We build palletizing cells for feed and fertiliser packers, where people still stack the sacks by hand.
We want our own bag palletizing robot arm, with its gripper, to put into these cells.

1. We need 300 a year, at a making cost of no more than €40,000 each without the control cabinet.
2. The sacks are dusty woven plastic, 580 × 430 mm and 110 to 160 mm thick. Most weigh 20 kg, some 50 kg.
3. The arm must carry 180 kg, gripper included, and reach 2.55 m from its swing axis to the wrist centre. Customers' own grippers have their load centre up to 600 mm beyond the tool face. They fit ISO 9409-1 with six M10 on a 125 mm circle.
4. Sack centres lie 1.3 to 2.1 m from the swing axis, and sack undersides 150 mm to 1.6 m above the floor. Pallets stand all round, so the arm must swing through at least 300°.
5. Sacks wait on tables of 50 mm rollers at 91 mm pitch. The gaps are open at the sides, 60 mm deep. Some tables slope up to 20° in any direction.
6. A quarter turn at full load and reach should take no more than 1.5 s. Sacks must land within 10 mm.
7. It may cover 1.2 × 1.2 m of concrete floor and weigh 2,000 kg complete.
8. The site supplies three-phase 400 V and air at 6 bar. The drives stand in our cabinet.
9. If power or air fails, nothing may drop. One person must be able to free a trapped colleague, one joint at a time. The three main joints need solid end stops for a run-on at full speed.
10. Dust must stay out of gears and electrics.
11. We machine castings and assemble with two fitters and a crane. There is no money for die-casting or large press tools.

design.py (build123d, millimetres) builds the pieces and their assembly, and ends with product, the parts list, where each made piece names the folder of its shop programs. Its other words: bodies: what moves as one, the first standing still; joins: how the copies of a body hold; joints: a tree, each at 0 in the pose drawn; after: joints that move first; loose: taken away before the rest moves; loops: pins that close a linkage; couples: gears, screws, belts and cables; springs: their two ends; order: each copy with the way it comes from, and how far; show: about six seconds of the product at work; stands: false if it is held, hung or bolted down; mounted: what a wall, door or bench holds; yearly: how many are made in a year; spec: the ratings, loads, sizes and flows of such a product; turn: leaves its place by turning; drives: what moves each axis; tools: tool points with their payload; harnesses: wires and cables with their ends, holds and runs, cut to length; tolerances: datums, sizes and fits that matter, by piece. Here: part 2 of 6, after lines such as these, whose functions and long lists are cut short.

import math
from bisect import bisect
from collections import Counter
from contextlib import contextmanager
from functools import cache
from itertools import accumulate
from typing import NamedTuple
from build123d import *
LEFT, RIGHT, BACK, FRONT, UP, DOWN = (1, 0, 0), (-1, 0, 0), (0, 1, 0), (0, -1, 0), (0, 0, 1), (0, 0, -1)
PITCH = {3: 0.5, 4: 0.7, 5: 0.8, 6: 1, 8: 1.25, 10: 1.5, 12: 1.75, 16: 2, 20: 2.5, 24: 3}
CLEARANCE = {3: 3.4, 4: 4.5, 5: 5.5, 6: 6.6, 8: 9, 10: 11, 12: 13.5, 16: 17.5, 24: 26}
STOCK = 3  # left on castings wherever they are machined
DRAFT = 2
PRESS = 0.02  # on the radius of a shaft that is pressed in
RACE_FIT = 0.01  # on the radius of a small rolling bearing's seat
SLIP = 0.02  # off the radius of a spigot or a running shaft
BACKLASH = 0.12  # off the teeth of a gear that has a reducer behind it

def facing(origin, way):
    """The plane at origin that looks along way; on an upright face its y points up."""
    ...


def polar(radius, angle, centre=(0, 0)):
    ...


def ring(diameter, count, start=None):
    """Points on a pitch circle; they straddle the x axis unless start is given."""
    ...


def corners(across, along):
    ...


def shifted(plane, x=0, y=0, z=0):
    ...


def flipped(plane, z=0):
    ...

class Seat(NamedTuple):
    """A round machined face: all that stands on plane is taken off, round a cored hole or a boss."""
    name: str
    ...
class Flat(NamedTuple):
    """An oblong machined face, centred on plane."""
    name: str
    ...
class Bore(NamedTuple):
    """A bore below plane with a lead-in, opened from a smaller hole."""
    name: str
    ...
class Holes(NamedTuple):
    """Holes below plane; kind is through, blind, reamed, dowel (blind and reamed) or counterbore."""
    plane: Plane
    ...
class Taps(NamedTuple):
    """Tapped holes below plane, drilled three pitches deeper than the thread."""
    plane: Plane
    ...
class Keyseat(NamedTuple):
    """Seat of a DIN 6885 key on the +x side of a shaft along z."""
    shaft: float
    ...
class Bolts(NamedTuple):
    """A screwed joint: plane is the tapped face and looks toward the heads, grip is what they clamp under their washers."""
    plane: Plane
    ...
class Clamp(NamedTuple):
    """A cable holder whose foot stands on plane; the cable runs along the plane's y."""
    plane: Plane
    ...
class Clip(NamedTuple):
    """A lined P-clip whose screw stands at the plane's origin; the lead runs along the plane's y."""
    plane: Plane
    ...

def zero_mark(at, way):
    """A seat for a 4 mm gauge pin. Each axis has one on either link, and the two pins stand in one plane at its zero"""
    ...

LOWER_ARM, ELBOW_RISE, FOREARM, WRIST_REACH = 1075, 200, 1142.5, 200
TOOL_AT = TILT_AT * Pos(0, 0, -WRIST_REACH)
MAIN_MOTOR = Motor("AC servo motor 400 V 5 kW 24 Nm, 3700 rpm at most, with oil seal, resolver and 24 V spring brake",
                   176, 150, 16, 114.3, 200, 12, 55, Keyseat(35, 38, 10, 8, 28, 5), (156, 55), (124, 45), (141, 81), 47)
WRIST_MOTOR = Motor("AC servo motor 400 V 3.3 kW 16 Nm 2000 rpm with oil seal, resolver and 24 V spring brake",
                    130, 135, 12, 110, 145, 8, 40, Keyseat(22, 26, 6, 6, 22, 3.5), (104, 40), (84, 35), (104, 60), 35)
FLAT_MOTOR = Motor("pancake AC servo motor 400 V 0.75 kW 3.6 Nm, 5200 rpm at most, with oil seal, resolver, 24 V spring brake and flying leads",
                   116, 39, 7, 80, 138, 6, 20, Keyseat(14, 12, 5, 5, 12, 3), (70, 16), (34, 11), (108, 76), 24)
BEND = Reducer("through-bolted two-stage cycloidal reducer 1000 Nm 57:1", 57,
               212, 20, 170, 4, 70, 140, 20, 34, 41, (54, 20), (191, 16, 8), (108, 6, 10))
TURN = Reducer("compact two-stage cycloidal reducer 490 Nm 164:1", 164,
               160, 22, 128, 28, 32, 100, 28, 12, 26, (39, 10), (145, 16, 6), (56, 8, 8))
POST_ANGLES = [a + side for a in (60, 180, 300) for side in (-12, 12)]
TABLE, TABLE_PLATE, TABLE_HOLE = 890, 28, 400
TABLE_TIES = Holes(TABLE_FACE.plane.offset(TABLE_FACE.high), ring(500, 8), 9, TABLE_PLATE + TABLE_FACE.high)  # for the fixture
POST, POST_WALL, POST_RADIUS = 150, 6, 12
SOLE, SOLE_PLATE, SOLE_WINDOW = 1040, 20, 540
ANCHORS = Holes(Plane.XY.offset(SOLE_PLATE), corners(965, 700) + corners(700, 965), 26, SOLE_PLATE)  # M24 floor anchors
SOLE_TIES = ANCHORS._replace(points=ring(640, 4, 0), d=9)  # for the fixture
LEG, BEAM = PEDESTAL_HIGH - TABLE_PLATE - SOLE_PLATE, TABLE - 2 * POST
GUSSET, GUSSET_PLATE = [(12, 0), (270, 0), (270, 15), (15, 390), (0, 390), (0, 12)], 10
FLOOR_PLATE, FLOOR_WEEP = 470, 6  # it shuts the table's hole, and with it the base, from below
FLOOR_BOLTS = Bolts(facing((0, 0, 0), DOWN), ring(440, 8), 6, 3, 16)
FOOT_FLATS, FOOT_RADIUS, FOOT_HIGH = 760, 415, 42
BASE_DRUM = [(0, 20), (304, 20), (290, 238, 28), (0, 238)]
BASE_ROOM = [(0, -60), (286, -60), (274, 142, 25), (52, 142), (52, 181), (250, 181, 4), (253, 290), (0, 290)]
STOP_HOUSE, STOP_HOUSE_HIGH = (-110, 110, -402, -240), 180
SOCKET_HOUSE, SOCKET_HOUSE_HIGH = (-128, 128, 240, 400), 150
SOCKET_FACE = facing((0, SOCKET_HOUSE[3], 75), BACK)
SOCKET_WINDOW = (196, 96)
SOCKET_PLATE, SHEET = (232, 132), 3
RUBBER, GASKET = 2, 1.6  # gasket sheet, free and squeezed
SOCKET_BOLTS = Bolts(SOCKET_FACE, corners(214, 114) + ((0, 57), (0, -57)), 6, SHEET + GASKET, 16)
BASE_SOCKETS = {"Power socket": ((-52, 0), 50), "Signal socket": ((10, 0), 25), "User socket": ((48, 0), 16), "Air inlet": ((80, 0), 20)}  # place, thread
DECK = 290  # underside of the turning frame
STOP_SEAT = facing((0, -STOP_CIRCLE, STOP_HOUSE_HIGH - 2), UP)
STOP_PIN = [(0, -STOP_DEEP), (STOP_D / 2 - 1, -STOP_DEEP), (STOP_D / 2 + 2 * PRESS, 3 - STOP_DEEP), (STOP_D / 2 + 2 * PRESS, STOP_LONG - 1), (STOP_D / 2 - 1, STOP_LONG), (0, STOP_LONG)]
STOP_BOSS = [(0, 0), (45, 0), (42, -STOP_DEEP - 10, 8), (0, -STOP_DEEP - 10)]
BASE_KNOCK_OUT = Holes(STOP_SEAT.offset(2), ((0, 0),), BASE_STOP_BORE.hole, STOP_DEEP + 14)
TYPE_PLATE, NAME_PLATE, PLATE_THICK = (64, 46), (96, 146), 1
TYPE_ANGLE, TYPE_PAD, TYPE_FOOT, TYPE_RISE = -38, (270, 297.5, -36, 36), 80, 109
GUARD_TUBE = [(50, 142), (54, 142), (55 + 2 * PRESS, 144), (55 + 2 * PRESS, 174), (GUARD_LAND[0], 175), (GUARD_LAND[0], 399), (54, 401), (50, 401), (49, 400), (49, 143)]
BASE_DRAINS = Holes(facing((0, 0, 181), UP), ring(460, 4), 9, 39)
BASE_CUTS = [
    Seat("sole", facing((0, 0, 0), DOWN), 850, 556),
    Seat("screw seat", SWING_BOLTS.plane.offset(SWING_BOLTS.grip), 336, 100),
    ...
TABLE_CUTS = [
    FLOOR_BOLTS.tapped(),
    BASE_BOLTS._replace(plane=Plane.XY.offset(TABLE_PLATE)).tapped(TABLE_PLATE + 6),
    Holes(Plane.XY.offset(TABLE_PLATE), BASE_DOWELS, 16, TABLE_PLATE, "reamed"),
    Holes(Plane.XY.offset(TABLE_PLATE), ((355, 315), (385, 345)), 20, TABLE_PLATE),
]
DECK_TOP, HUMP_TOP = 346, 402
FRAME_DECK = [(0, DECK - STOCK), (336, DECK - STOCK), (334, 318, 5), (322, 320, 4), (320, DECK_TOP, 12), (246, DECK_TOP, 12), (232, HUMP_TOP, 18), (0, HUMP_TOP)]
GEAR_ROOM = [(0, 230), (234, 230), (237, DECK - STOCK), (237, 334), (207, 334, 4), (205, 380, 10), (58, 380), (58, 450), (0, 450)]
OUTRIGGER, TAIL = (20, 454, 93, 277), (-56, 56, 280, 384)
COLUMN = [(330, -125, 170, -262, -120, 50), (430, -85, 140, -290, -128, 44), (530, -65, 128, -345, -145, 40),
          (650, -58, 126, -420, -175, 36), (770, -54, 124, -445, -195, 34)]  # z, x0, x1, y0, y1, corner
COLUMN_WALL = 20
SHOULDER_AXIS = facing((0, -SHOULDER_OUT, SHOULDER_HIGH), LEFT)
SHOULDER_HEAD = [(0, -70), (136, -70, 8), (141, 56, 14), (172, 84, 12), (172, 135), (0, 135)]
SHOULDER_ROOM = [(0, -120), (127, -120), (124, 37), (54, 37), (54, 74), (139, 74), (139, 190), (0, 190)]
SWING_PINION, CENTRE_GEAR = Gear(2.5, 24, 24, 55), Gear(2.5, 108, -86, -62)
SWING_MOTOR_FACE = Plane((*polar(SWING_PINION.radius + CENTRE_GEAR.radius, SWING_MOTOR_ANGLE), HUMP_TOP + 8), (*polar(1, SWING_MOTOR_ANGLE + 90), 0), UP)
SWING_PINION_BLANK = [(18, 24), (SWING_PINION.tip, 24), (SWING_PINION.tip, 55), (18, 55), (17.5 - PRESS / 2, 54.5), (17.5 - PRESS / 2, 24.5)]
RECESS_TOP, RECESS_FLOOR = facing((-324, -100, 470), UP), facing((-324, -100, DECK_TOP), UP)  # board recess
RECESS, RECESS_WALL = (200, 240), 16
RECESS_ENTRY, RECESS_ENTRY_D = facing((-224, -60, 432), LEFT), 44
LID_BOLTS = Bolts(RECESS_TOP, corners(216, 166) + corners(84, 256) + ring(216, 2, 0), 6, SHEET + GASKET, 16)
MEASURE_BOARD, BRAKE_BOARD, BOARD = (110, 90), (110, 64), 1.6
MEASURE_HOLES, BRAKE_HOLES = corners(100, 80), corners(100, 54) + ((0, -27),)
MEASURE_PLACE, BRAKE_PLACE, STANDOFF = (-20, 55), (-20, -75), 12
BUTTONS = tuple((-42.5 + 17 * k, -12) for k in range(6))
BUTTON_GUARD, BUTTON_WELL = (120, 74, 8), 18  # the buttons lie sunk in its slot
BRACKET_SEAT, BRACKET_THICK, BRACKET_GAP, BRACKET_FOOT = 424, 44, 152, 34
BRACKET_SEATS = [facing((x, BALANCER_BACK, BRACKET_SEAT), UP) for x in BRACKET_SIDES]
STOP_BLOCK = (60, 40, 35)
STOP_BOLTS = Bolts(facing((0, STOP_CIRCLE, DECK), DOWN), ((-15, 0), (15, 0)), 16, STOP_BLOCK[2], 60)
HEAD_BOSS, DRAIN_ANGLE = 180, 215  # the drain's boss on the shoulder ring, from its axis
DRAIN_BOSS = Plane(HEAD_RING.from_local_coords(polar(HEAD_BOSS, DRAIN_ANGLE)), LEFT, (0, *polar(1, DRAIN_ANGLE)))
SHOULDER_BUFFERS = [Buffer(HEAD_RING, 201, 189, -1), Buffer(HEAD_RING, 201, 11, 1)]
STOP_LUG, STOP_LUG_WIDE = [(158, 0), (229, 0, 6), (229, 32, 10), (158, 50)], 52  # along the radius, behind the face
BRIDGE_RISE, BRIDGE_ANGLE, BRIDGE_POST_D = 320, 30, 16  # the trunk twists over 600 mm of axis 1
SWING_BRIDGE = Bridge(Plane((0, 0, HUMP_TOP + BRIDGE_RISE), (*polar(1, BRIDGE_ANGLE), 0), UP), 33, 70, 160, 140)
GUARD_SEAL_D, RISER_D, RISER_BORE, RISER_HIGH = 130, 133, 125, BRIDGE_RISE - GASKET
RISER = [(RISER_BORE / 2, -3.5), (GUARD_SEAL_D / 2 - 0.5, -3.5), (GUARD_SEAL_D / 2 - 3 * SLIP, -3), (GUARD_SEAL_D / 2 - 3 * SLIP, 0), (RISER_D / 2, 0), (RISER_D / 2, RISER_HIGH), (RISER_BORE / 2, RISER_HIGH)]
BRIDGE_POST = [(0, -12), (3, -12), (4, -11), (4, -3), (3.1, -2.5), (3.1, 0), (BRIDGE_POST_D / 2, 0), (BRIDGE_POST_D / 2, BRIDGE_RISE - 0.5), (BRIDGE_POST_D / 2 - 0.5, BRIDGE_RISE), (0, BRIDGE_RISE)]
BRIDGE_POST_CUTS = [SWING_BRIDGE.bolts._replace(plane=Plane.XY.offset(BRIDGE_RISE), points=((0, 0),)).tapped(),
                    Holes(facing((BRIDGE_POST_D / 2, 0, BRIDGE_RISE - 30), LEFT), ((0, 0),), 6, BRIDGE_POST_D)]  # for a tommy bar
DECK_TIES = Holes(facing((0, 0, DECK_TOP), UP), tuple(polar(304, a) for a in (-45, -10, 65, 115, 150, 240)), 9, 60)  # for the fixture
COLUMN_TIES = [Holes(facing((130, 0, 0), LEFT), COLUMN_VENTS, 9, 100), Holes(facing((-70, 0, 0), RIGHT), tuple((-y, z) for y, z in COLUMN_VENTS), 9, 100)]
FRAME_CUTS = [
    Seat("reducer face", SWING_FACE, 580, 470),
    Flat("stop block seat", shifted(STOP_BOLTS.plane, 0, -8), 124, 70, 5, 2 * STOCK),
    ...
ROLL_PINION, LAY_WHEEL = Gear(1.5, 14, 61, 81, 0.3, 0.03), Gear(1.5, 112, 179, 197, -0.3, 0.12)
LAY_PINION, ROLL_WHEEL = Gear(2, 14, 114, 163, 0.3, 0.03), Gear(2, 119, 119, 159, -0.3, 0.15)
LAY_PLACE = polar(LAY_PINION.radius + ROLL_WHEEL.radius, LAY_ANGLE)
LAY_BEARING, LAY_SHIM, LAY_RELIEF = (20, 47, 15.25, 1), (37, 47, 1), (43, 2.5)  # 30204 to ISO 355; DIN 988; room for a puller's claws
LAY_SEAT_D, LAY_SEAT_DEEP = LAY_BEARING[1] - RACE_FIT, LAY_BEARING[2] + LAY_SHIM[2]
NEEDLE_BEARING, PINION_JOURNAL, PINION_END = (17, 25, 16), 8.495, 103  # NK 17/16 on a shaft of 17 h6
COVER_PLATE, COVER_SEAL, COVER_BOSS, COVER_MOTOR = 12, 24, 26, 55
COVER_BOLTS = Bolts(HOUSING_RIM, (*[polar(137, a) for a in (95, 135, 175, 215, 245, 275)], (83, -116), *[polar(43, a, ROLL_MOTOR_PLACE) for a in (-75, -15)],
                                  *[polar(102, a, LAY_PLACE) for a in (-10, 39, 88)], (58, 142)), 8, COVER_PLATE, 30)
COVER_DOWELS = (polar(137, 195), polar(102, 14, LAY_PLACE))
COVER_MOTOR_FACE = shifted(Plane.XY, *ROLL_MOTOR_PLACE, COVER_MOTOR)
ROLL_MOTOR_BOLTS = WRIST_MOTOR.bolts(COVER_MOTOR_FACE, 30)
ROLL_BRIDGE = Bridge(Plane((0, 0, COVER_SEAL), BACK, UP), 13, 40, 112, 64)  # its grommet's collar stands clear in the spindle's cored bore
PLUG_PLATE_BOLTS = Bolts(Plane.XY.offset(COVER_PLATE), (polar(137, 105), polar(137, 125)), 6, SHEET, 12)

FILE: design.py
COVER_CUTS = [
    Flat("joint face", facing((45, 5, 0), DOWN), 400, 320), Bore("layshaft bearing seat", facing((*LAY_PLACE, 0), DOWN), LAY_SEAT_D, LAY_SEAT_DEEP),
    Bore("relief", facing((*LAY_PLACE, LAY_SEAT_DEEP), DOWN), *LAY_RELIEF, lead=0), Holes(facing((0, 0, 0), DOWN), tuple((x, -y) for x, y in COVER_DOWELS), 8, COVER_PLATE + 1, "reamed"),
    Flat("motor face", COVER_MOTOR_FACE, 146, 146), Bore("motor pilot", COVER_MOTOR_FACE, WRIST_MOTOR.spigot, 7, 104),
    Bore("seal seat", Plane.XY.offset(COVER_SEAL), 90, 11, 76),
    ROLL_MOTOR_BOLTS.tapped(), ROLL_BRIDGE.bolts.tapped(),
]
COVER_HOLES = [COVER_BOLTS.clear(Plane.XY), PLUG_PLATE_BOLTS.tapped(COVER_PLATE + 2)]
TUBE_REAR, TUBE_FRONT = -141, -800
# The roll wheel is shrunk on with 0.09, which holds 3000 Nm, and the nut clamps it to a shoulder. The key, shallow for the hollow spindle, only backs them up.
# The shim between wheel and rear bearing is ground to give the bearings their preload.
WHEEL_SEAT, WHEEL_SHOULDER, SPINDLE_SHIM = 50.045, 117, (110.4, 124, 2)
SEAL_LANDS = (80, 35)  # radii; ground free of lead to Ra 0.4, as DIN 3760 asks
SPINDLE = [(0, TUBE_REAR - 5), (74, TUBE_REAR - 5), (75 - 3 * SLIP, TUBE_REAR - 4), (75 - 3 * SLIP, TUBE_REAR), (139, TUBE_REAR), (140, TUBE_REAR + 1), (140, -120), (139, -119),
           (80, -119), (80, -102), (79, -100), (70 + PRESS, -100), (70 + PRESS, -68), (69, -66), (62, -60), (58, 84), (55 + RACE_FIT, 87), (55 + RACE_FIT, 116), (54.6, WHEEL_SHOULDER),
           (WHEEL_SEAT, WHEEL_SHOULDER), (WHEEL_SEAT, 157), (49, 158), (43.5, 158), (43.5, 162), (45, 163), (45, 176), (43, 178), (35, 178), (35, 223), (34, 226), (0, 226)]
SPINDLE_ROOM = [(0, -200), (58, -200), (58, -120, 20), (48, -60, 20), (42, 90, 20), (26, 165, 20), (26, 290), (0, 290)]
SPINDLE_KEY, LAY_KEY = Keyseat(100, 137, 14, 9, 36, 5.5), Keyseat(22, 184, 6, 6, 30, 3.5)
ROLL_WHEEL_BLANK = [(50.6, WHEEL_SHOULDER), (62, WHEEL_SHOULDER), (62, 119), (ROLL_WHEEL.tip, 119), (ROLL_WHEEL.tip, 159), (51, 159), (50, 158), (50, WHEEL_SHOULDER + 1)]
LAYSHAFT = [(0, 99), (9.5, 99), (10 + RACE_FIT, 100), (10 + RACE_FIT, 114), (LAY_PINION.tip, 114), (LAY_PINION.tip, 163), (11 + PRESS / 2, 163), (11 + PRESS / 2, 202),
            (10.5, 203), (10 + RACE_FIT, 203), (10 + RACE_FIT, 217), (9.5, 218), (0, 218)]
LAY_WHEEL_BLANK = [(11.6, 163), (18, 163), (18, 179), (LAY_WHEEL.tip, 179), (LAY_WHEEL.tip, 197), (15, 197), (15, 203), (11.6, 203), (11, 202.4), (11, 163.6)]
ROLL_PINION_BLANK = [(0, 44), (11 - PRESS / 2, 44), (11 - PRESS / 2, 8.5), (11.5, 8), (17, 8), (17, 45), (14, 48), (8.5, 48), (8.5, 61), (ROLL_PINION.tip, 61), (ROLL_PINION.tip, 81),
                     (PINION_JOURNAL, 81), (PINION_JOURNAL, PINION_END - 2), (7.8, PINION_END), (0, PINION_END)]

# ================================================================ Forearm and wrist
FOREARM_TUBE = [(0, TUBE_REAR + STOCK), (140, TUBE_REAR + STOCK), (140, -166, 3), (104, -167, 5), (101, -186, 14), (80, -215, 60), (75, -330, 200), (74, -730, 40),
                (91, -762, 10), (91, -774, 2), (117, -774.5, 3), (117, TUBE_FRONT - STOCK), (97, TUBE_FRONT - STOCK), (97, TUBE_FRONT - 7), (0, TUBE_FRONT - 7)]
FOREARM_ROOM = [(0, -70), (72, -70), (72, -180, 30), (66, -230, 30), (66, -730, 30), (80, -765, 10), (80, -870), (0, -870)]
TUBE_BOLTS = Bolts(facing((0, 0, TUBE_REAR), DOWN), ring(250, 18), 12, 23, 40)
SPINDLE_HOLES = [TUBE_BOLTS.tapped(26), zero_mark((-140, 0, -130), RIGHT)]
WRIST_BOLTS = Bolts(facing((0, 0, TUBE_FRONT), UP), ring(208, 12), 10, 23, 40)
FOREARM_CUTS = [
    Seat("rear face", facing((0, 0, TUBE_REAR), UP), 284, 140), Bore("spindle pilot", facing((0, 0, TUBE_REAR), UP), 150, 6, 144),
    Seat("spigot end", facing((0, 0, TUBE_FRONT - 4), DOWN), 200, 156), Seat("front face", facing((0, 0, TUBE_FRONT), DOWN), 238, high=4, boss=188 - 6 * SLIP),
    *[cut for bolts in (TUBE_BOLTS, WRIST_BOLTS) for cut in (
        Seat("screw seat", bolts.plane.offset(bolts.grip), 284, boss=2 * math.hypot(*bolts.points[0]) - 2 * bolts.m),
        Holes(flipped(bolts.plane), bolts.points, CLEARANCE[bolts.m], bolts.grip))],
]
WRIST_REAR = FOREARM + TUBE_FRONT
WRIST_AXIS, BEND_AXIS = facing((0, 0, 0), BACK), facing((0, 0, 0), LEFT)
WRIST_BARREL = [(0, 180), (88, 182, 6), (90, 204), (106, 204, 2), (107, 243), (109, 245), (109, 280, 4), (117, 284, 6), (117, WRIST_REAR + STOCK), (0, WRIST_REAR + STOCK)]
NECK_BOLTS = Bolts(flipped(WRIST_AXIS, 204), ring(196, 12), 6, 0, 10)  # the neck is cast with the barrel, so these screws only close its fixture holes
WRIST_ROOM = [(0, -80), (20, -80), (20, 81), (19, 81), (19, 98, 30), (28, 128, 40), (45, 163, 20), (52, 195, 10), (52, 230.5), (92, 230.5, 3), (92, 400), (0, 400)]
NECK_ROWS = [(0, -46, 84, -31, 31, 5, 0), (90, -46, 84, -31, 31, 5, 0), (125, -50, 86, -41, 41, 4, 0), (160, -62, 88, -60, 60, 3, 0), (195, -78, 90, -78, 78, 2.3, 0)]
NECK_LOFT = Plane((0, 0, 0), BACK, DOWN)
HUB_RIGHT, HUB_LEFT = -67, 90
WRIST_HUB = [(0, HUB_RIGHT - STOCK), (72, HUB_RIGHT - STOCK), (72, -50, 4), (64, -43, 6), (45, -29, 10), (45, HUB_LEFT + STOCK), (0, HUB_LEFT + STOCK)]
CABLE_WAY, CABLE_WAY_D = ((58, 0, 0), (66, 170, 0), (80, 245, 0)), 24
BEND_MOTOR_FACE = WRIST_AXIS.offset(227.5)
BEND_MOTOR_BOLTS = WRIST_MOTOR.bolts(BEND_MOTOR_FACE, 25)
TIE_ROD_SEAT = shifted(BEND_MOTOR_FACE, 0, 71)
TIE_ROD_TAP = Taps(TIE_ROD_SEAT, ((0, 0),), 8, 16)
TIE_ROD = [(0, -14), (3, -14), (4, -13), (4, -3), (3, -2.5), (3, 0), (5, 0), (5, 149), (4, 150), (0, 150)]
BEND_FACE = BEND_AXIS.offset(HUB_RIGHT - BEND.out)
BEND_BOLTS = Bolts(flipped(BEND_AXIS, HUB_RIGHT), tuple(polar(BEND.post[0], a) for a in POST_ANGLES), 10, BEND.back + BEND.out, 90)
BEND_DOWELS = Holes(BEND_BOLTS.plane, ring(112, 3, 0), 10, 12.5, "dowel")  # they alone would carry the peak torque, with 12 kN each
# The dowels in the bought wrist reducers are heavy spring pins to ISO 8752: they yield to the scatter of the holes, and shear at 35 kN
SPRING_PIN_WALL, SPRING_PIN_SLOT = 2, 1
DRUM_FACE = flipped(BEND_FACE, BEND.flange)
DRUM_BOLTS = Bolts(DRUM_FACE, ring(*BEND.case[:2]), 8, BEND.flange + 8, 45)
DRUM_COVER = [(0, 16), (72, 16), (72, 4.5), (85.1, 4.5), (85.1, 0), (106, 0), (106, 7), (105, 8), (86, 8), (80, 17), (74, 20), (0, 20)]
BEVEL_MODULE, BEVEL_PINION, BEVEL_WHEEL, BEVEL_FACE = 2, 20, 30, 11
PINION_BACK, WHEEL_BACK = 44, 40  # mounting distances
PINION_KEY, WHEEL_KEY, SHAFT_KEY = Keyseat(12, 34, 4, 4, 14, 2.5), Keyseat(15, 39 - HUB_RIGHT, 5, 5, 14, 3), Keyseat(22, 172, 6, 6, 22, 3.5)
# A matched pair of 7204 bearings stands back to back. A nut clamps the inner rings, and a circlip holds the outer ones to their shoulder.
# A DIN 988 shim behind each bevel gear sets its mounting distance.
PINION_BEARING, PINION_BEARINGS, PINION_SHOULDER = (20, 47, 14), (56, 70), 84
PINION_SHIM, WHEEL_SHIM, PINION_NUT = (12, 18, 1), (15, 21, 1), (20, 32, 9)
CIRCLIP_THICK, CIRCLIP_GROOVE = 1.75, (49.5, 1.85)  # DIN 472, 47
PINION_SEAT = Bore("pinion bearing seat", flipped(WRIST_AXIS, -45), PINION_BEARING[1] - RACE_FIT, 45 + PINION_SHOULDER, 40, 0)
PINION_GROOVE = flipped(WRIST_AXIS, PINION_BEARINGS[0])
BEND_SHAFT = [(0, 24), (5.5, 24), (6 + PRESS / 2, 25), (6 + PRESS / 2, 45), (9.2, 45), (10, 46), (10, 53), (9.2, 53.5), (9.2, 56.5), (10, 56.5), (10 + RACE_FIT / 2, 57),
              (10 + RACE_FIT / 2, PINION_SHOULDER), (13, PINION_SHOULDER), (13, 152), (11, 154), (11, 185), (10, 186), (0, 186)]
COUPLING = [(11.5, 158), (17, 158), (18, 159), (18, 217), (17, 218), (11.5, 218), (11 - PRESS / 2, 217.5), (11 - PRESS / 2, 187.5), (11 + SLIP, 187), (11 + SLIP, 158.5)]
TRUNNION_BOLTS = Bolts(BEND_AXIS.offset(HUB_LEFT), ring(43, 6), 6, 20, 30)
WRIST_TRUNNION = [(13, -4), (14.5, -4), (15 - SLIP, -3.5), (15 - SLIP, 0), (29, 0), (30, 2), (30, 23), (35, 23), (35, 26.5), (34.5, 27), (14, 27), (11, 24), (11, -2)]
HOSE_BAR, HOSE_EYE = (200, 30, 22), (-80, 19)
HOSE_BAR_BOLTS = [Bolts(facing((x, 222, z), way), ((-3, 0), (47, 0)), 6, HOSE_BAR[2], 30) for x, z, way in ((0, 114, UP), (-45, -114, DOWN))]
WRIST_DRAINS = Holes(WRIST_AXIS.offset(231), ((-18, -74), (18, -74)), 6.6, 56)
BEND_PLUGS = [Taps(facing((-18, 0, 0), way).offset(45), ((0, 0),), 10, 15, 1) for way in (UP, DOWN)]
HOIST_TAP = Taps(facing((0, 314, 130), UP), ((0, 0),), 16, 22)  # for the eye at which a hand hoist takes the arm's weight
WRIST_CUTS = [
    Seat("rear face", WRIST_AXIS.offset(WRIST_REAR), 238, 180), Bore("tube pilot", WRIST_AXIS.offset(WRIST_REAR), 188, 5, 184),
    Seat("motor face", BEND_MOTOR_FACE, 172, 100), Bore("motor pilot", BEND_MOTOR_FACE, WRIST_MOTOR.spigot, 7, 104),
    Seat("reducer face", BEND_BOLTS.plane, 148, 58), Bore("gear room", BEND_BOLTS.plane, 68, -HUB_RIGHT - 8, 62),
    Seat("trunnion face", TRUNNION_BOLTS.plane, 94), Bore("trunnion pilot", TRUNNION_BOLTS.plane, 30, 5, 24, 0.5),
    WRIST_BOLTS._replace(plane=WRIST_AXIS.offset(WRIST_REAR)).tapped(), BEND_MOTOR_BOLTS.tapped(), BEND_BOLTS.tapped(18.5), BEND_DOWELS, TRUNNION_BOLTS.tapped(), TIE_ROD_TAP,
    *[bolts.tapped() for bolts in HOSE_BAR_BOLTS], *BEND_PLUGS, zero_mark((-56, 0, 72), UP),
    Seat("hoist eye seat", HOIST_TAP.plane, 52), HOIST_TAP,
]
DRUM_OUT, DRUM_IN = DRUM_FACE.origin.X, HUB_RIGHT - 2
DRUM = [(0, DRUM_OUT - STOCK), (108, DRUM_OUT - STOCK), (108, DRUM_IN, 6), (0, DRUM_IN)]
CHEEK_IN, CHEEK_FLOOR, CHEEK_OUT = 92, 113, 134
CHEEK, CHEEK_ROOM = [(0, 0, 80), (0, -126, 44)], [(0, 0, 64), (0, -92, 34)]
CHEEK_FACE = BEND_AXIS.offset(CHEEK_OUT)
CHEEK_BOLTS = Bolts(CHEEK_FACE, (*[polar(72, a) for a in (-10, 40, 90, 140, 190)], (-52, -76), (52, -76), (-22, -152), (22, -152)), 5, 5, 12, "ISO7380")
LEAD_HOLE = (0, -91, 26)
# Between a clip on the trunnion and one on the cheek's floor the lead of motor 6 lies as a clock spring: axis 5 winds it up, and doesn't twist it.
TRUNNION_CLIP = Clip(Plane((24, 0, 27), LEFT, UP))
CHEEK_CLIP = Clip(Plane((CHEEK_FLOOR, 30, -78), (0, *polar(1, 130)), LEFT))
TURN_FACE, TURN_MOTOR_FACE = facing((0, 0, -150), DOWN), facing((0, 0, -114), UP)
TURN_CASE_BOLTS = TURN.case_bolts(TURN_FACE, 35)
TURN_MOTOR_BOLTS = FLAT_MOTOR.bolts(TURN_MOTOR_FACE, 16)
YOKE_TOP = TURN_MOTOR_FACE.origin.Z + STOCK
YOKE = [(DRUM_OUT - 2, -70), (-105, -146, 14), (110, -146), (110, YOKE_TOP), (DRUM_IN - 2, YOKE_TOP), (DRUM_IN - 2, -70)]  # x, z
YOKE_WIDE = 124
CHEEK_TIES = Holes(BEND_AXIS.offset(CHEEK_FLOOR), ((-14, -62), (14, -62), (-20, 52), (20, 52)), 6.6, CHEEK_FLOOR - CHEEK_IN)  # for the fixture
TURN_PLUGS = [Taps(facing((0, 0, -123), way).offset(83), ((0, 0),), 10, 26, 1) for way in (FRONT, BACK)]
TILT_MARKS = [zero_mark((DRUM_IN - 14, -108, 0), FRONT), zero_mark((0, -82, -143), FRONT)]
TILT_CUTS = [
    Seat("drum face", DRUM_FACE, 220, 160), Bore("reducer pilot", DRUM_FACE, BEND.pilot, DRUM_IN - DRUM_OUT + 5, 164),
    Flat("cover face", shifted(CHEEK_FACE, 0, -45), 170, 260), Bore("bearing seat", BEND_AXIS.offset(CHEEK_FLOOR), 95 - 2 * RACE_FIT, 18, 86),
    Flat("motor face", TURN_MOTOR_FACE, 124, 220, 31.5), Bore("motor pilot", TURN_MOTOR_FACE, FLAT_MOTOR.spigot, 16, 74),
    Seat("reducer face", TURN_FACE, 168, 118), Bore("reducer pilot", TURN_FACE, TURN.pilot, TURN.back + 1, 122),
    TURN_CASE_BOLTS.tapped(), TURN_MOTOR_BOLTS.tapped(), DRUM_BOLTS.tapped(), CHEEK_BOLTS.tapped(), *TURN_PLUGS,
]
# tool face ISO 9409-1-125-6-M10
TOOL_DISC = [(0, 8.5), (40, 8.5), (40, 0.8), (40.8, 0), (79, 0), (80, 1), (80, 20), (79, 21), (50.8, 21), (50 + SLIP, 20.2), (50 + SLIP, 18), (0, 18)]
DISC_BOLTS = TURN.output_bolts(facing((0, 0, 18), DOWN), 9.5, 20)
TOOL_BOLTS = Bolts(facing((0, 0, 0), DOWN), ring(125, 6), 10, 22, 40)
TOOL_DOWEL = ((62.5, 0),)
DISC_DOWELS = tuple(polar(34, a) for a in (0, 135, 225))  # they carry the peak torque, and fit one way only

# ================================================================ Gripper
ADAPTER_LONG, TOP_PLATE = 155, (540, 270, 15)
ADAPTER = [(25, -ADAPTER_LONG), (46.5, -ADAPTER_LONG), (47.5, -154), (47.5, -24), (49.5, -22), (79, -22), (80, -21), (80, -1), (79, 0),
           (40 - SLIP, 0), (40 - SLIP, 5), (39, 6), (36, 6), (36, -4), (25, -4)]
ADAPTER_BOLTS = Bolts(facing((0, 0, -ADAPTER_LONG), DOWN), ring(72, 6), 10, TOP_PLATE[2], 40)
ADAPTER_DOWELS = tuple(polar(36, a) for a in (0, 120, 180, 240))  # the gripper fits one way only
FRAME_TOP = -ADAPTER_LONG - TOP_PLATE[2]
PROFILE_WIDE, PROFILE_HIGH, PROFILE_CORE = 30, 60, 6.75  # slot 8 profile
PROFILE_SLOT = [(-4, 1), (-4, -2.2), (-8, -2.2), (-8, -4.5), (-3.5, -9), (3.5, -9), (8, -4.5), (8, -2.2), (4, -2.2), (4, 1)]
PROFILE_CORES = ((0, -15), (0, 15))
SLOT_WASHER = 2  # ISO 7093 washers carry the screw heads across the slots
FRAME_MIDDLE, FRAME_UNDER = FRAME_TOP - PROFILE_HIGH / 2, FRAME_TOP - PROFILE_HIGH
SIDE_RAIL, CROSS_RAIL = 510, 480
SIDE_RAIL_AT, END_RAIL_AT, INNER_RAIL_AT = 255, 240, 165
HALVES = [TOOL_AT * Rot(0, 0, turn) for turn in (0, 180)]  # the left jaw's half, and the same turned round
TOP_BOLTS = Bolts(facing((0, 0, FRAME_TOP), DOWN), corners(2 * SIDE_RAIL_AT, 230) + corners(2 * SIDE_RAIL_AT, 60), 8, PROFILE_HIGH, 75, washer=SLOT_WASHER)
CORNER_BOLTS = Bolts(facing((CROSS_RAIL / 2, 0, FRAME_MIDDLE), LEFT),
                     tuple((y, z) for y in (-END_RAIL_AT, -INNER_RAIL_AT, INNER_RAIL_AT, END_RAIL_AT) for _, z in PROFILE_CORES), 8, PROFILE_WIDE, 50, "ISO7380", SLOT_WASHER)
JAW_SIDE, JAW_DROP, JAW_OPEN = 213, -325, 50
JAW_AXIS = Plane((JAW_SIDE, 0, JAW_DROP), LEFT, BACK)
BLOCK_THICK, BLOCK_PLACES = 25, (-INNER_RAIL_AT, END_RAIL_AT)
BLOCK_HIGH = FRAME_UNDER - JAW_DROP
BLOCK = [(-65, -BLOCK_HIGH), (38, -BLOCK_HIGH), (38, 34, 32), (-36, 34, 32), (-65, -65, 20)]
BLOCK_SCREWS = (160, 200)
BLOCK_BOLTS = Bolts(facing((0, 0, FRAME_UNDER), UP), tuple((x, y) for y in BLOCK_PLACES for x in BLOCK_SCREWS), 8, PROFILE_HIGH, 80, washer=SLOT_WASHER)
JAW_BUSH, JAW_END, JAW_SQUARE = (25, 32, BLOCK_THICK, 39), 300, 20
JAW_SHAFT = [(0, -180), (11.5, -180), (12.46, -179), (12.46, -149.3), (14.5, -149.3), (15, -148.8), (15, 223.5), (14.5, 224), (12.46, 224),
             (12.46, JAW_END - 1), (11.5, JAW_END), (0, JAW_END)]
JAW_FLAT = Flat("plate seat", Plane((12, 0, 0), UP, LEFT), 240, 44)
JAW_PLATE, JAW_BEND, JAW_DEEP, TINE_LONG = 8, 15, 383, 170
JAW_BOLTS = Bolts(JAW_FLAT.plane, tuple((y, 0) for y in (-90, -45, 0, 45, 90)), 8, JAW_PLATE, 20, "ISO7380")
TINES, TINE_WIDE, TINE_PITCH, TINE_ARCH = 6, 30, 91, 338
JAW_HEAD, JAW_NECK, JAW_HIP = 16, (114, 22), 260  # above the shaft; half width and depth of the neck; depth of the widest place
JAW_WINDOW = (117, 233, 104)  # from the middle, below the shaft, diameter
JAW_BORE, JAW_STROKE, CLEVIS_PIN = 63, 80, 16
LEVER_LEAN, LEVER_THICK, LEVER_AT = JAW_OPEN / 2, 16, 284.5
LEVER_PIN = polar(JAW_STROKE / 2 / math.sin(math.radians(LEVER_LEAN)), LEVER_LEAN - 90)
LEVER_FLATS = [Flat("square", Plane((0, 0, LEVER_AT + 20), UP, way).offset(JAW_SQUARE / 2 - 2 * SLIP), 40, 44) for way in (LEFT, BACK, RIGHT, FRONT)]
LEVER_BOLT = Bolts(Plane.XY.offset(JAW_END), ((0, 0),), 6, 2.1, 16)
CYLINDER_SIDE, CYLINDER_SPAN, CYLINDER_CAP = LEVER_AT + LEVER_THICK / 2, 350, 35
CYLINDER_AXIS = Plane((JAW_SIDE + LEVER_PIN[0] - CYLINDER_SPAN, CYLINDER_SIDE, JAW_DROP - LEVER_PIN[1]), BACK, LEFT)
HANGER_THICK, HANGER_SCREWS = 25, (0, 40)
HANGER_FACE = facing((CYLINDER_AXIS.origin.X, END_RAIL_AT + PROFILE_WIDE / 2, FRAME_MIDDLE), BACK)
HANGER_PIN = (0, CYLINDER_AXIS.origin.Z - FRAME_MIDDLE)
HANGER_BOLTS = Bolts(flipped(HANGER_FACE), tuple((x, z) for x in HANGER_SCREWS for _, z in PROFILE_CORES), 8, PROFILE_WIDE, 45, washer=SLOT_WASHER)
SIDE_FACE, SIDE_PLATE_THICK = facing((SIDE_RAIL_AT + PROFILE_WIDE / 2, 0, FRAME_MIDDLE), LEFT), 10
SIDE_PLATE = [(-115, 22, 4), (-115, -56, 4), (-15, -56, 6), (-15, -112, 4), (150, -112, 4), (150, -40, 4), (130, -34, 4), (130, 22, 4)]
SIDE_BOLTS = Bolts(flipped(SIDE_FACE), ((-85, 15), (85, 15)), 8, PROFILE_WIDE, 40, washer=SLOT_WASHER)
CHECK_VALVE, CHECK_PLACE = (130, 48, 24), (80, -82)
CHECK_BOLTS = Bolts(shifted(SIDE_FACE, *CHECK_PLACE, SIDE_PLATE_THICK), ((-50, -12), (50, -12)), 5, CHECK_VALVE[2], 30)
PRESS_AT, PRESS_MOUNT = (END_RAIL_AT + INNER_RAIL_AT) / 2, (100, 105, 10)
PRESS_TOP, PRESS_BODY, PRESS_SIDE, PRESS_STROKE = FRAME_UNDER - PRESS_MOUNT[2], 174, 45, 80
PRESS_SPARE = 20  # stroke left on this sack: the plate presses sacks 100 to 180 thick
MOUNT_BOLTS = Bolts(facing((0, PRESS_AT, FRAME_UNDER), UP), corners(76, END_RAIL_AT - INNER_RAIL_AT), 8, PROFILE_HIGH, 70, washer=SLOT_WASHER)
PRESS_BOLTS = Bolts(facing((0, PRESS_AT, PRESS_TOP), UP), corners(32.5, 32.5), 6, PRESS_MOUNT[2], 20)  # ISO 15552, bore 32
SACK_UNDER, SACK_THICK = JAW_DROP - JAW_DEEP + JAW_PLATE, 120
PAD, PAD_SINK = (200, 480, 8), 13.5
PAD_TOP = SACK_UNDER + SACK_THICK + PAD[2]
PAD_BOLTS = Bolts(facing((0, 0, PAD_TOP), DOWN), ((0, -PRESS_AT), (0, PRESS_AT)), 6, PAD[2], 20, "ISO10642")
VALVES, VALVE_PORTS, SENSOR_BOX = (140, 64, 62), (-39, -13, 13, 39), (76, 44, 78)
VALVE_BOLTS = Bolts(facing((-165, -98, -ADAPTER_LONG), UP), ((-62, 0), (62, 0)), 5, 24, 30)
SENSOR_BOLTS = Bolts(facing((-12, -108, -ADAPTER_LONG), UP), ((-46, 0), (46, 0)), 5, 5, 16)
TOOL_CLAMP = Clamp(facing((100, 40, -ADAPTER_LONG), UP), 20, 24)
SACK_ROWS = [(-290, -218, 218, 52, 68, 2.5), (-255, -214, 214, 22, 96, 3), (-195, -216, 216, 3, 116, (3, 5)), (-120, -218, 218, 0, SACK_THICK, (3, 6)),
             (120, -218, 218, 0, SACK_THICK, (3, 6)), (195, -216, 216, 3, 116, (3, 5)), (255, -214, 214, 22, 96, 3), (290, -218, 218, 52, 68, 2.5)]


# ================================================================ Lofted bodies
def section(x, y0, y1, z0, z1, n, mid, slope, side):
    """The outline across X at x: y0 to y1 wide at height mid, z0 to z1 high. n: 2 an ellipse, 3 full, 6 nearly square; (above, below) if they differ. Both halves lean in from mid by slope, the draft."""
    y, half, edges = (y0 + y1) / 2, (y1 - y0) / 2, []
    for high, power in zip((z1 - mid, z0 - mid), n if isinstance(n, tuple) else (n, n)):
        if abs(high) < 1e-6:
            edges.append(Edge.make_line((x, y1, mid), (x, y0, mid)))
            continue
        lean = min(slope * abs(high), 0.6 * half)
        turns = [k * math.pi / 400 for k in range(401)]
        rise = [abs(math.sin(t)) ** (2 / power) if 0 < k < 400 else 0 for k, t in enumerate(turns)]
        fine = [Vector(x, y + (half - lean * r) * math.copysign(abs(math.cos(t)) ** (2 / power), math.cos(t)), mid + high * r) for t, r in zip(turns, rise)]
        run = [0, *accumulate((b - a).length for a, b in zip(fine, fine[1:]))]
        spots = [(bisect(run, s := run[-1] * k / 12) - 1, s) for k in range(1, 12)]
        points = [fine[0], *(fine[i] + (fine[i + 1] - fine[i]) * ((s - run[i]) / (run[i + 1] - run[i])) for i, s in spots), fine[-1]]
        ways = [Vector(0, -lean, way * high).normalized() * (run[-1] / 12) for way in (1, -1)]
        edges.append(Edge.make_spline(points, ways, parameters=list(range(13)), scale=False))
    return Wire([edges[side < 0], Edge.make_line((x, y0, mid), (x, y1, mid))] if side else edges)


def rounded(s, depth, how):
    """Rows that close the end s over depth: a "dome", a barrel about "y" or "z" (which narrows at its tip, for draft), or "flat" with an edge of that radius."""
    x, y0, y1, z0, z1, n, mid = s
    y, out = (y0 + y1) / 2, []
    for f in (0.12, 0.2, 0.3, 0.4, 0.5, 0.6, 0.7, 0.8, 0.87, 0.93, 0.97, 0.99, 1):
        fy, fz = {"dome": (f, f), "y": (1, f), "z": (f, 1 - (1 - f) ** 4 * 1.3), "flat": (1, 1)}[how]
        edge = abs(depth) * (1 - f) * (how == "flat")
        out.append((x + depth * (1 - math.sqrt(1 - f * f)), y + (y0 - y) * fy + edge, y + (y1 - y) * fy - edge, mid + (z0 - mid) * fz + edge, mid + (z1 - mid) * fz - edge, n, mid))
    return out


def even(rows):
    """Rows at even steps, on curves that pass through the given ones and never overshoot them: a loft through uneven sections bulges."""
    flat = [(*r[:5], *(r[5] if isinstance(r[5], tuple) else (r[5], r[5])), r[6]) for r in rows]
    steps = [math.hypot(b[0] - a[0], max(abs(v - u) for u, v in zip(a[1:5], b[1:5]))) for a, b in zip(flat, flat[1:])]
    rates = [[(v - u) / h for u, v in zip(a, b)] for a, b, h in zip(flat, flat[1:], steps)]
    slopes = [rates[0], *([2 * p * q / (p + q) if p * q > 0 else 0 for p, q in zip(a, b)] for a, b in zip(rates, rates[1:])), rates[-1]]
    out, count = [], min(max(round(sum(steps) / 15), 20), 40)
    for i in range(count):
        s, k = i * sum(steps) / (count - 1), 0
        while k < len(steps) - 1 and s > steps[k]:
            s, k = s - steps[k], k + 1
        t, h = s / steps[k], steps[k]
        r = [(1 + 2 * t) * (1 - t) ** 2 * a + t * (1 - t) ** 2 * h * p + t * t * (3 - 2 * t) * b + t * t * (t - 1) * h * q for a, b, p, q in zip(flat[k], flat[k + 1], slopes[k], slopes[k + 1])]
        out.append((*r[:5], (r[5], r[6]), r[7]))
    return out


def laid(rows, wall, start, end, past):
    rows = [(*r[:5], r[5] if len(r) > 5 else 2.5, r[6] if len(r) > 6 else (r[3] + r[4]) / 2) for r in rows]
    if wall:
        slope = lambda k, i: (rows[min(k + 1, len(rows) - 1)][i] - rows[max(k - 1, 0)][i]) / (rows[min(k + 1, len(rows) - 1)][0] - rows[max(k - 1, 0)][0])
        rows = [(r[0], *(r[i] + wall * math.hypot(1, slope(k, i)) * (1 if i % 2 else -1) for i in range(1, 5)), *r[5:]) for k, r in enumerate(rows)]
    for way, how in ((1, start), (-1, end)):
        first, rest = (rows[0], rows[1:]) if way > 0 else (rows[-1], rows[-2::-1])
        first = (first[0] + way * (wall if how else -past * bool(wall)), *first[1:])
        rows = ((rounded(first, way * max(how[0] - wall, 1), how[1]) if how else [first]) + rest)[::way]
    return even(rows)


def body(rows, wall=0.0, start=None, end=None, side=0, past=1.0, draft=1.5, at=Plane.XY):
    """A smooth solid along X through rows (x, y0, y1, z0, z1, n, mid); n and mid may be left off; mid = z0 (a flat bottom) is for solid bodies with square or dome ends only.
    start, end: (depth, "dome", "y", "z" or "flat") closes that end inside the first or last x, round or with an edge radius, and the next row lies further in than depth; None cuts it square and leaves it open.
    With wall: the room inside, which runs past an open end. side: 1 or -1 gives only what lies above or below mid; a room then reaches 1 past it, so that a half shell is the one less the other. at: where X, Y and Z lie."""
    rows = [(*r[:6], r[6] - side * bool(wall)) for r in laid(rows, wall, start, end, past)]
    near = [(rows[max(k - 1, 0)], rows[min(k + 1, len(rows) - 1)]) for k in range(len(rows))]
    steep = [min(math.hypot(1, max(abs(b[1] - a[1]), abs(b[2] - a[2])) / (b[0] - a[0])), 4) for a, b in near]
    return Solid.make_loft([at * section(*r, math.tan(math.radians(draft)) * s, side) for r, s in zip(rows, steep)])


# ================================================================ Sketches and features
def outline(points):
    """A face through points (x, y) or (x, y, corner radius), looking up."""
    if sum(a[0] * b[1] - b[0] * a[1] for a, b in zip(points, [*points[1:], points[0]])) < 0:
        points = points[::-1]
    face = Face(Wire.make_polygon([p[:2] for p in points]))
    for x, y, radius in (p for p in points if len(p) == 3):
        face = face.fillet_2d(radius, [face.vertices().sort_by_distance((x, y, 0))[0]])
    return face


def oblong(x0, x1, y0, y1, radius=0):
    return outline([(x, y, radius)[:3 if radius else 2] for x, y in ((x0, y0), (x1, y0), (x1, y1), (x0, y1))])


def centred(across, along, radius=0):
    return oblong(-across / 2, across / 2, -along / 2, along / 2, radius)


def disc(d, x=0, y=0):
    return Pos(x, y) * Face(Wire.make_circle(d / 2))


def hexagon(flats):
    return outline(list(ring(flats / math.cos(math.pi / 6), 6, 0)))


def belt(circles, grow=0):
    """The face inside a belt that runs anticlockwise round circles (x, y, radius)."""
    pairs = list(zip(circles, [*circles[1:], circles[0]]))
    leaves = [math.degrees(math.atan2(b[1] - a[1], b[0] - a[0]) - math.acos((a[2] - b[2]) / math.dist(a[:2], b[:2]))) for a, b in pairs]
    edges = []
    for (a, b), arrive, leave in zip(pairs, [leaves[-1], *leaves], leaves):
        arc = [polar(a[2] + grow, angle, a) for angle in (arrive, arrive + (leave - arrive) % 360 / 2, leave)]
        edges += [Edge.make_three_point_arc(*arc), Edge.make_line(arc[-1], polar(b[2] + grow, leave, b))]
    return Face(Wire(edges))


def pad(face, z0, z1, plane=Plane.XY, taper=0, mode=Mode.ADD):
    """Extrudes face from z0 to z1 along the plane's normal."""
    start = plane.offset(z0) * face
    return extrude(start if z1 > z0 else -start, abs(z1 - z0), taper=taper, mode=mode)


def spun(profile, plane=Plane.XY, mode=Mode.ADD):
    """Revolves a profile of (radius, z) about the plane's normal."""
    return revolve(Plane(plane.origin, plane.x_dir, -plane.y_dir) * outline(profile), Axis(plane.origin, plane.z_dir), mode=mode)


def sector(profile, start, sweep, plane):
    """Revolves a profile of (radius, z) through sweep, from the angle start."""
    return revolve(plane * Rot(0, 0, start) * Plane.XZ.location * outline(profile), Axis(plane.origin, plane.z_dir), sweep)


def sleeve(inside, outside, z0, z1):
    return [(inside / 2, z0), (outside / 2, z0), (outside / 2, z1), (inside / 2, z1)]


def block(face, z0, z1, plane=Plane.XY, taper=DRAFT, edge=6):
    """A drafted boss whose far edge is rounded."""
    with BuildPart() as boss:
        pad(face, z0, z1, taper=taper)
        fillet(boss.faces().sort_by(Axis.Z)[-1 if z1 > z0 else 0].edges(), edge)
    return plane * boss.part


def blend(builder, radius):
    """Fillets the corners that the last feature made."""
    fillet(builder.edges(Select.NEW), radius)


def hole_profile(cut):
    """Half the section of what a cut takes away."""
    if isinstance(cut, Seat):
        return sleeve(cut.boss, cut.d, 0, cut.high + 0.5)
    if isinstance(cut, Taps):
        core, end = (cut.m - cut.pitch) / 2, -cut.depth - 3 * cut.pitch
        return [(0, 0.5), (cut.m / 2, 0.5), (cut.m / 2, -cut.depth), (core, -cut.depth), (core, end), (0, end - 0.6 * core)]
    r = cut.d / 2
    if isinstance(cut, Bore):
        return [(0, 0.5), (r + cut.lead, 0.5), *([(r + cut.lead, 0), (r, -cut.lead)] if cut.lead else []), (r, -cut.depth), (0, -cut.depth)]
    point, past = 0.6 * r * (cut.kind in ("blind", "dowel")), 0.5 * (cut.kind in ("through", "reamed"))
    return [(0, 0.5), (r, 0.5), (r, -cut.depth - past), (0, -cut.depth - past - point)]


def machine(*cuts):
    """Takes faces, bores and holes out of the part that is being built."""
    tools = []
    for cut in cuts:
        if isinstance(cut, Flat):
            tool = Solid.extrude(centred(cut.across, cut.along, cut.radius), (0, 0, cut.high + 0.5))
        else:
            tool = Solid.revolve(Plane.XZ * outline(hole_profile(cut)), 360, Axis.Z)
        tools += [cut.plane * Pos(x, y) * tool for x, y in getattr(cut, "points", [(0, 0)])]
    if tools:
        add(tools, mode=Mode.SUBTRACT)


def key_shape(key, mode=Mode.ADD):
    """A round-ended key where it lies in its shaft."""
    reach, floor = (key.length - key.width) / 2, key.shaft / 2 - key.depth
    pad(belt([(0, -reach, key.width / 2), (0, reach, key.width / 2)]), floor, floor + key.height, facing((0, 0, key.z), LEFT), mode=mode)


def keyway(key, z0, z1):
    pad(oblong(0, key.hub, -key.width / 2, key.width / 2), z0, z1, mode=Mode.SUBTRACT)


def half_tooth(module, teeth, shift, radius, backlash=BACKLASH):
    """Half the angle of a 20 degree involute tooth at a radius."""
    pressure, pitch = math.radians(20), module * teeth / 2
    roll = math.acos(min(1, pitch * math.cos(pressure) / radius))
    thick = module * (math.pi / 2 + 2 * shift * math.tan(pressure)) - backlash
    return math.degrees(thick / (2 * pitch) + math.tan(pressure) - pressure - math.tan(roll) + roll)


def toothed(blank, gear):
    """A turned blank with the teeth of gear in its rim; a gap lies on +x."""
    root, foot, step = gear.tip - 2.25 * gear.module, gear.tip - 1.9 * gear.module, 360 / gear.teeth
    gap = lambda r: step / 2 - half_tooth(gear.module, gear.teeth, gear.shift, r, gear.backlash)
    rising = [(root, 0.6 * gap(foot)), *[(r, gap(r)) for r in (foot + share * (gear.tip - foot) for share in (0, 0.2, 0.4, 0.7, 1))]]
    tooth = [*rising, *[(r, step - angle) for r, angle in rising[::-1]], (root, step + rising[0][1])]
    edges = []
    for k in range(gear.teeth):
        p = [polar(r, k * step + angle) for r, angle in tooth]
        flanks = [p[1:4], p[3:6], p[6:9], p[8:11]] if gear.teeth < 30 else [p[1:6:2], p[6:11:2]]
        edges += [*[Edge.make_three_point_arc(*flank) for flank in flanks], *[Edge.make_line(*p[i:i + 2]) for i in (0, 5, 10, 11)]]
    web = root - 0.5
    spun([(web if r == gear.tip else r, z) for r, z in blank])
    pad(Face(Wire(edges), [Wire.make_circle(web)]), gear.z0, gear.z1)


def turned(profile, *cuts):
    with BuildPart() as piece:
        spun(profile)
        machine(*cuts)
    return piece.part


def plate(face, thick, *cuts):
    with BuildPart() as piece:
        pad(face, 0, thick)
        machine(*cuts)
    return piece.part


def casting(skin, room, *cuts):
    with BuildPart() as piece:
        add(skin)
        add(room, mode=Mode.SUBTRACT)
        machine(*cuts)
    return piece.part


def through(points, d, thick, kind="through"):
    return Holes(Plane.XY.offset(thick), tuple(points), d, thick, kind)


def tapped_through(points, m, thick):
    return Taps(Plane.XY.offset(thick), tuple(points), m, thick + 2 * PITCH[m])


# ================================================================ Pedestal
def sole_outline():
    return (centred(SOLE, SOLE, 30) - centred(SOLE_WINDOW, SOLE_WINDOW, 60) - [disc(ANCHORS.d, *point) for point in ANCHORS.points]).face()


def make_sole_plate():
    return plate(sole_outline(), SOLE_PLATE, SOLE_TIES)


def box_section(length):
    inside = POST - 2 * POST_WALL
    return plate(centred(POST, POST, POST_RADIUS) - centred(inside, inside, POST_RADIUS - POST_WALL), length)


def make_leg():
    return box_section(LEG)


def make_beam():
    return box_section(BEAM)


def make_gusset():
    return plate(outline(GUSSET), GUSSET_PLATE)

def make_table_plate():
    return plate(centred(TABLE, TABLE, POST_RADIUS) - disc(TABLE_HOLE), TABLE_PLATE, TABLE_TIES, *TABLE_CUTS)


def make_floor_plate():
    return plate(disc(FLOOR_PLATE), FLOOR_BOLTS.grip, FLOOR_BOLTS.clear(Plane.XY), through([(0, 0)], FLOOR_WEEP, FLOOR_BOLTS.grip))


# ================================================================ Base
@cache
def base_skin():
    with BuildPart() as skin:
        pad(disc(2 * FOOT_RADIUS), -STOCK, FOOT_HIGH, taper=DRAFT)
        pad(centred(FOOT_FLATS, FOOT_FLATS), -STOCK, FOOT_HIGH, taper=DRAFT, mode=Mode.INTERSECT)
        fillet(skin.faces().sort_by(Axis.Z)[-1].edges(), 8)
        spun(BASE_DRUM)
        blend(skin, 24)
        add(block(oblong(*STOP_HOUSE, 30), -STOCK, STOP_HOUSE_HIGH, edge=14))
        add(block(Rot(0, 0, TYPE_ANGLE) * oblong(*TYPE_PAD, 5), TYPE_FOOT, TYPE_FOOT + TYPE_RISE + TYPE_PLATE[1] / 2 + 4, taper=1, edge=2))
        x0, x1, y0, y1 = SOCKET_HOUSE
        pad(outline([(x0 - 5, -STOCK), (x1 + 5, -STOCK), (x1, SOCKET_HOUSE_HIGH, 14), (x0, SOCKET_HOUSE_HIGH, 14)]), y0, y1 + STOCK, facing((0, 0, 0), BACK))
    return skin.part


@cache
def base_room():
    with BuildPart() as room:
        spun(BASE_ROOM)
        pad(centred(*SOCKET_WINDOW, 14), -200, 50, SOCKET_FACE)
        x0, x1, y0, y1 = STOP_HOUSE
        add(block(oblong(x0 + 22, x1 - 22, y0 + 22, y1, 14), -60, STOP_HOUSE_HIGH - 44, edge=8))
        spun(STOP_BOSS, STOP_SEAT, Mode.SUBTRACT)
    return room.part


def make_base():
    return casting(base_skin(), base_room(), BASE_DRAINS, BASE_KNOCK_OUT, *BASE_CUTS)


def make_type_plate():
    return plate(centred(*TYPE_PLATE, 3), PLATE_THICK)


def make_socket_plate():
    return plate(centred(*SOCKET_PLATE, 8), SHEET, through(SOCKET_BOLTS.points, CLEARANCE[6], SHEET),
                 *[through([place], d + 0.4, SHEET) for place, d in BASE_SOCKETS.values()])


def make_socket_gasket():
    return plate(centred(*SOCKET_PLATE, 8) - centred(*SOCKET_WINDOW, 14), RUBBER, through(SOCKET_BOLTS.points, CLEARANCE[6], RUBBER))


def make_stop_pin():
    return turned(STOP_PIN)


def make_guard_tube():
    return turned(GUARD_TUBE)


# ================================================================ Turning frame
def column(wall=0):
    return Solid.make_loft([(Pos(0, 0, z) * oblong(x0 + wall, x1 - wall, y0 + wall, y1 - wall, corner - wall)).outer_wire()
                            for z, x0, x1, y0, y1, corner in COLUMN])


@cache
def frame_skin():
    under = DECK - STOCK
    with BuildPart() as skin:
        spun(FRAME_DECK)
        add(block(oblong(*OUTRIGGER, 20), under, DECK_TOP, edge=4))
        add(block(oblong(*TAIL, 24), under, DECK_TOP - 8))
        add(block(centred(196, 196, 24), under - SWING_MOTOR_FACE.origin.Z, STOCK, SWING_MOTOR_FACE, edge=2))
        pad(centred(*(v + 2 * RECESS_WALL + 6 for v in RECESS), 30), under - RECESS_TOP.origin.Z, STOCK, RECESS_TOP, 1)
        for seat in BRACKET_SEATS:
            add(block(centred(56, 170, 12), DECK_TOP - 6 - BRACKET_SEAT, STOCK, seat, edge=2))
        add(column())
        spun(SHOULDER_HEAD, SHOULDER_AXIS)
        add(block(disc(48), -20, 0, DRAIN_BOSS, 8, 2))
        for buffer in SHOULDER_BUFFERS:
            lug = outline([(out, -buffer.way * behind, *corner) for out, behind, *corner in STOP_LUG])
            pad(Rot(0, 0, buffer.angle) * lug, -STOP_LUG_WIDE / 2, STOP_LUG_WIDE / 2, buffer.axis)
    return skin.part


@cache
def frame_room():
    with BuildPart() as room:
        add(column(COLUMN_WALL))
        pad(centred(1000, 1200), HUMP_TOP + 2, 700, mode=Mode.INTERSECT)
        spun([(r + 2 * bool(r), z) for r, z, *_ in SHOULDER_HEAD], SHOULDER_AXIS, Mode.SUBTRACT)
        pad(centred(84, 120, 40), 0, 170, facing((0, -232, 510), RIGHT))
        pad(centred(90, 110, 40), 0, 130, facing((32, -200, 520), BACK))
        spun(GEAR_ROOM)
        spun(SHOULDER_ROOM, SHOULDER_AXIS)
        pad(disc(26, *polar(136, DRAIN_ANGLE)), 73, 113, SHOULDER_AXIS)  # leads the oil past the reducer to the drain
        spun([(0, -80), (68, -80), (68, -26, 6), (54, -26), (54, 45), (0, 45)], SWING_MOTOR_FACE)
        pad(centred(*RECESS, 14), 0, 170, RECESS_FLOOR)
        pad(disc(RECESS_ENTRY_D), -10, 24, RECESS_ENTRY)
        pad(shifted(Plane.XY, *tuple(RECESS_TOP.origin)[:2]) * centred(*RECESS, 14) - disc(600), DECK - 40, DECK_TOP - 16)
    return room.part


def make_turning_frame():
    return casting(frame_skin(), frame_room(), DECK_TIES, *COLUMN_TIES, *FRAME_CUTS)


def make_swing_pinion():
    with BuildPart() as pinion:
        toothed(SWING_PINION_BLANK, SWING_PINION)
        keyway(MAIN_MOTOR.key, SWING_PINION.z0, SWING_PINION.z1)
    return pinion.part


def make_stop_block():
    return plate(centred(*STOP_BLOCK[:2]), STOP_BLOCK[2], STOP_BOLTS.clear(Plane.XY))


def lid_outline():
    return centred(*(v + 2 * RECESS_WALL for v in RECESS), 27)


def make_recess_lid():
    on_board = lambda points: [(x + BRAKE_PLACE[0], y + BRAKE_PLACE[1]) for x, y in points]
    return plate(lid_outline(), SHEET, through(LID_BOLTS.points, CLEARANCE[6], SHEET),
                 through(on_board(BRAKE_HOLES), CLEARANCE[3], SHEET), through(on_board(BUTTONS), 13, SHEET))


def button_guard_outline():
    return (centred(*BUTTON_GUARD[:2], 8) - belt([(*BUTTONS[k], BUTTON_WELL / 2) for k in (0, -1)])).face()


def button_guard_holes():
    return through(BRAKE_HOLES, CLEARANCE[3], BUTTON_GUARD[2])


def make_button_guard():
    return plate(button_guard_outline(), BUTTON_GUARD[2], button_guard_holes())


def make_recess_gasket():
    return plate(lid_outline() - centred(*RECESS, 14), RUBBER, through(LID_BOLTS.points, CLEARANCE[6], RUBBER))


def make_measurement_board():
    return plate(centred(*MEASURE_BOARD), BOARD, through(MEASURE_HOLES, 3.2, BOARD))


def make_brake_board():
    return plate(centred(*BRAKE_BOARD), BOARD, through(BRAKE_HOLES, 3.2, BOARD))


def bridge_outline(bridge, ear=10):
    ends = [(side * bridge.span / 2, 0, ear) for side in (1, -1)]
    middle = (0, 0, bridge.wide / 2)
    return belt([ends[0], middle, ends[1], middle])


def cable_bridge(bridge):
    return plate(bridge_outline(bridge), bridge.thick, through([(0, 0)], bridge.hole, bridge.thick), bridge.bolts.clear(Plane.XY))


def make_swing_bridge():
    return cable_bridge(SWING_BRIDGE)


def make_riser_tube():
    return turned(RISER)


def make_riser_gasket():
    """Its ears go round the posts, whose length sets its squeeze."""
    return plate(bridge_outline(SWING_BRIDGE, 13) - disc(RISER_BORE - 7), RUBBER, through(SWING_BRIDGE.bolts.points, BRIDGE_POST_D, RUBBER))


def make_bridge_post():
    return turned(BRIDGE_POST, *BRIDGE_POST_CUTS)


def make_roll_bridge():
    return cable_bridge(ROLL_BRIDGE)
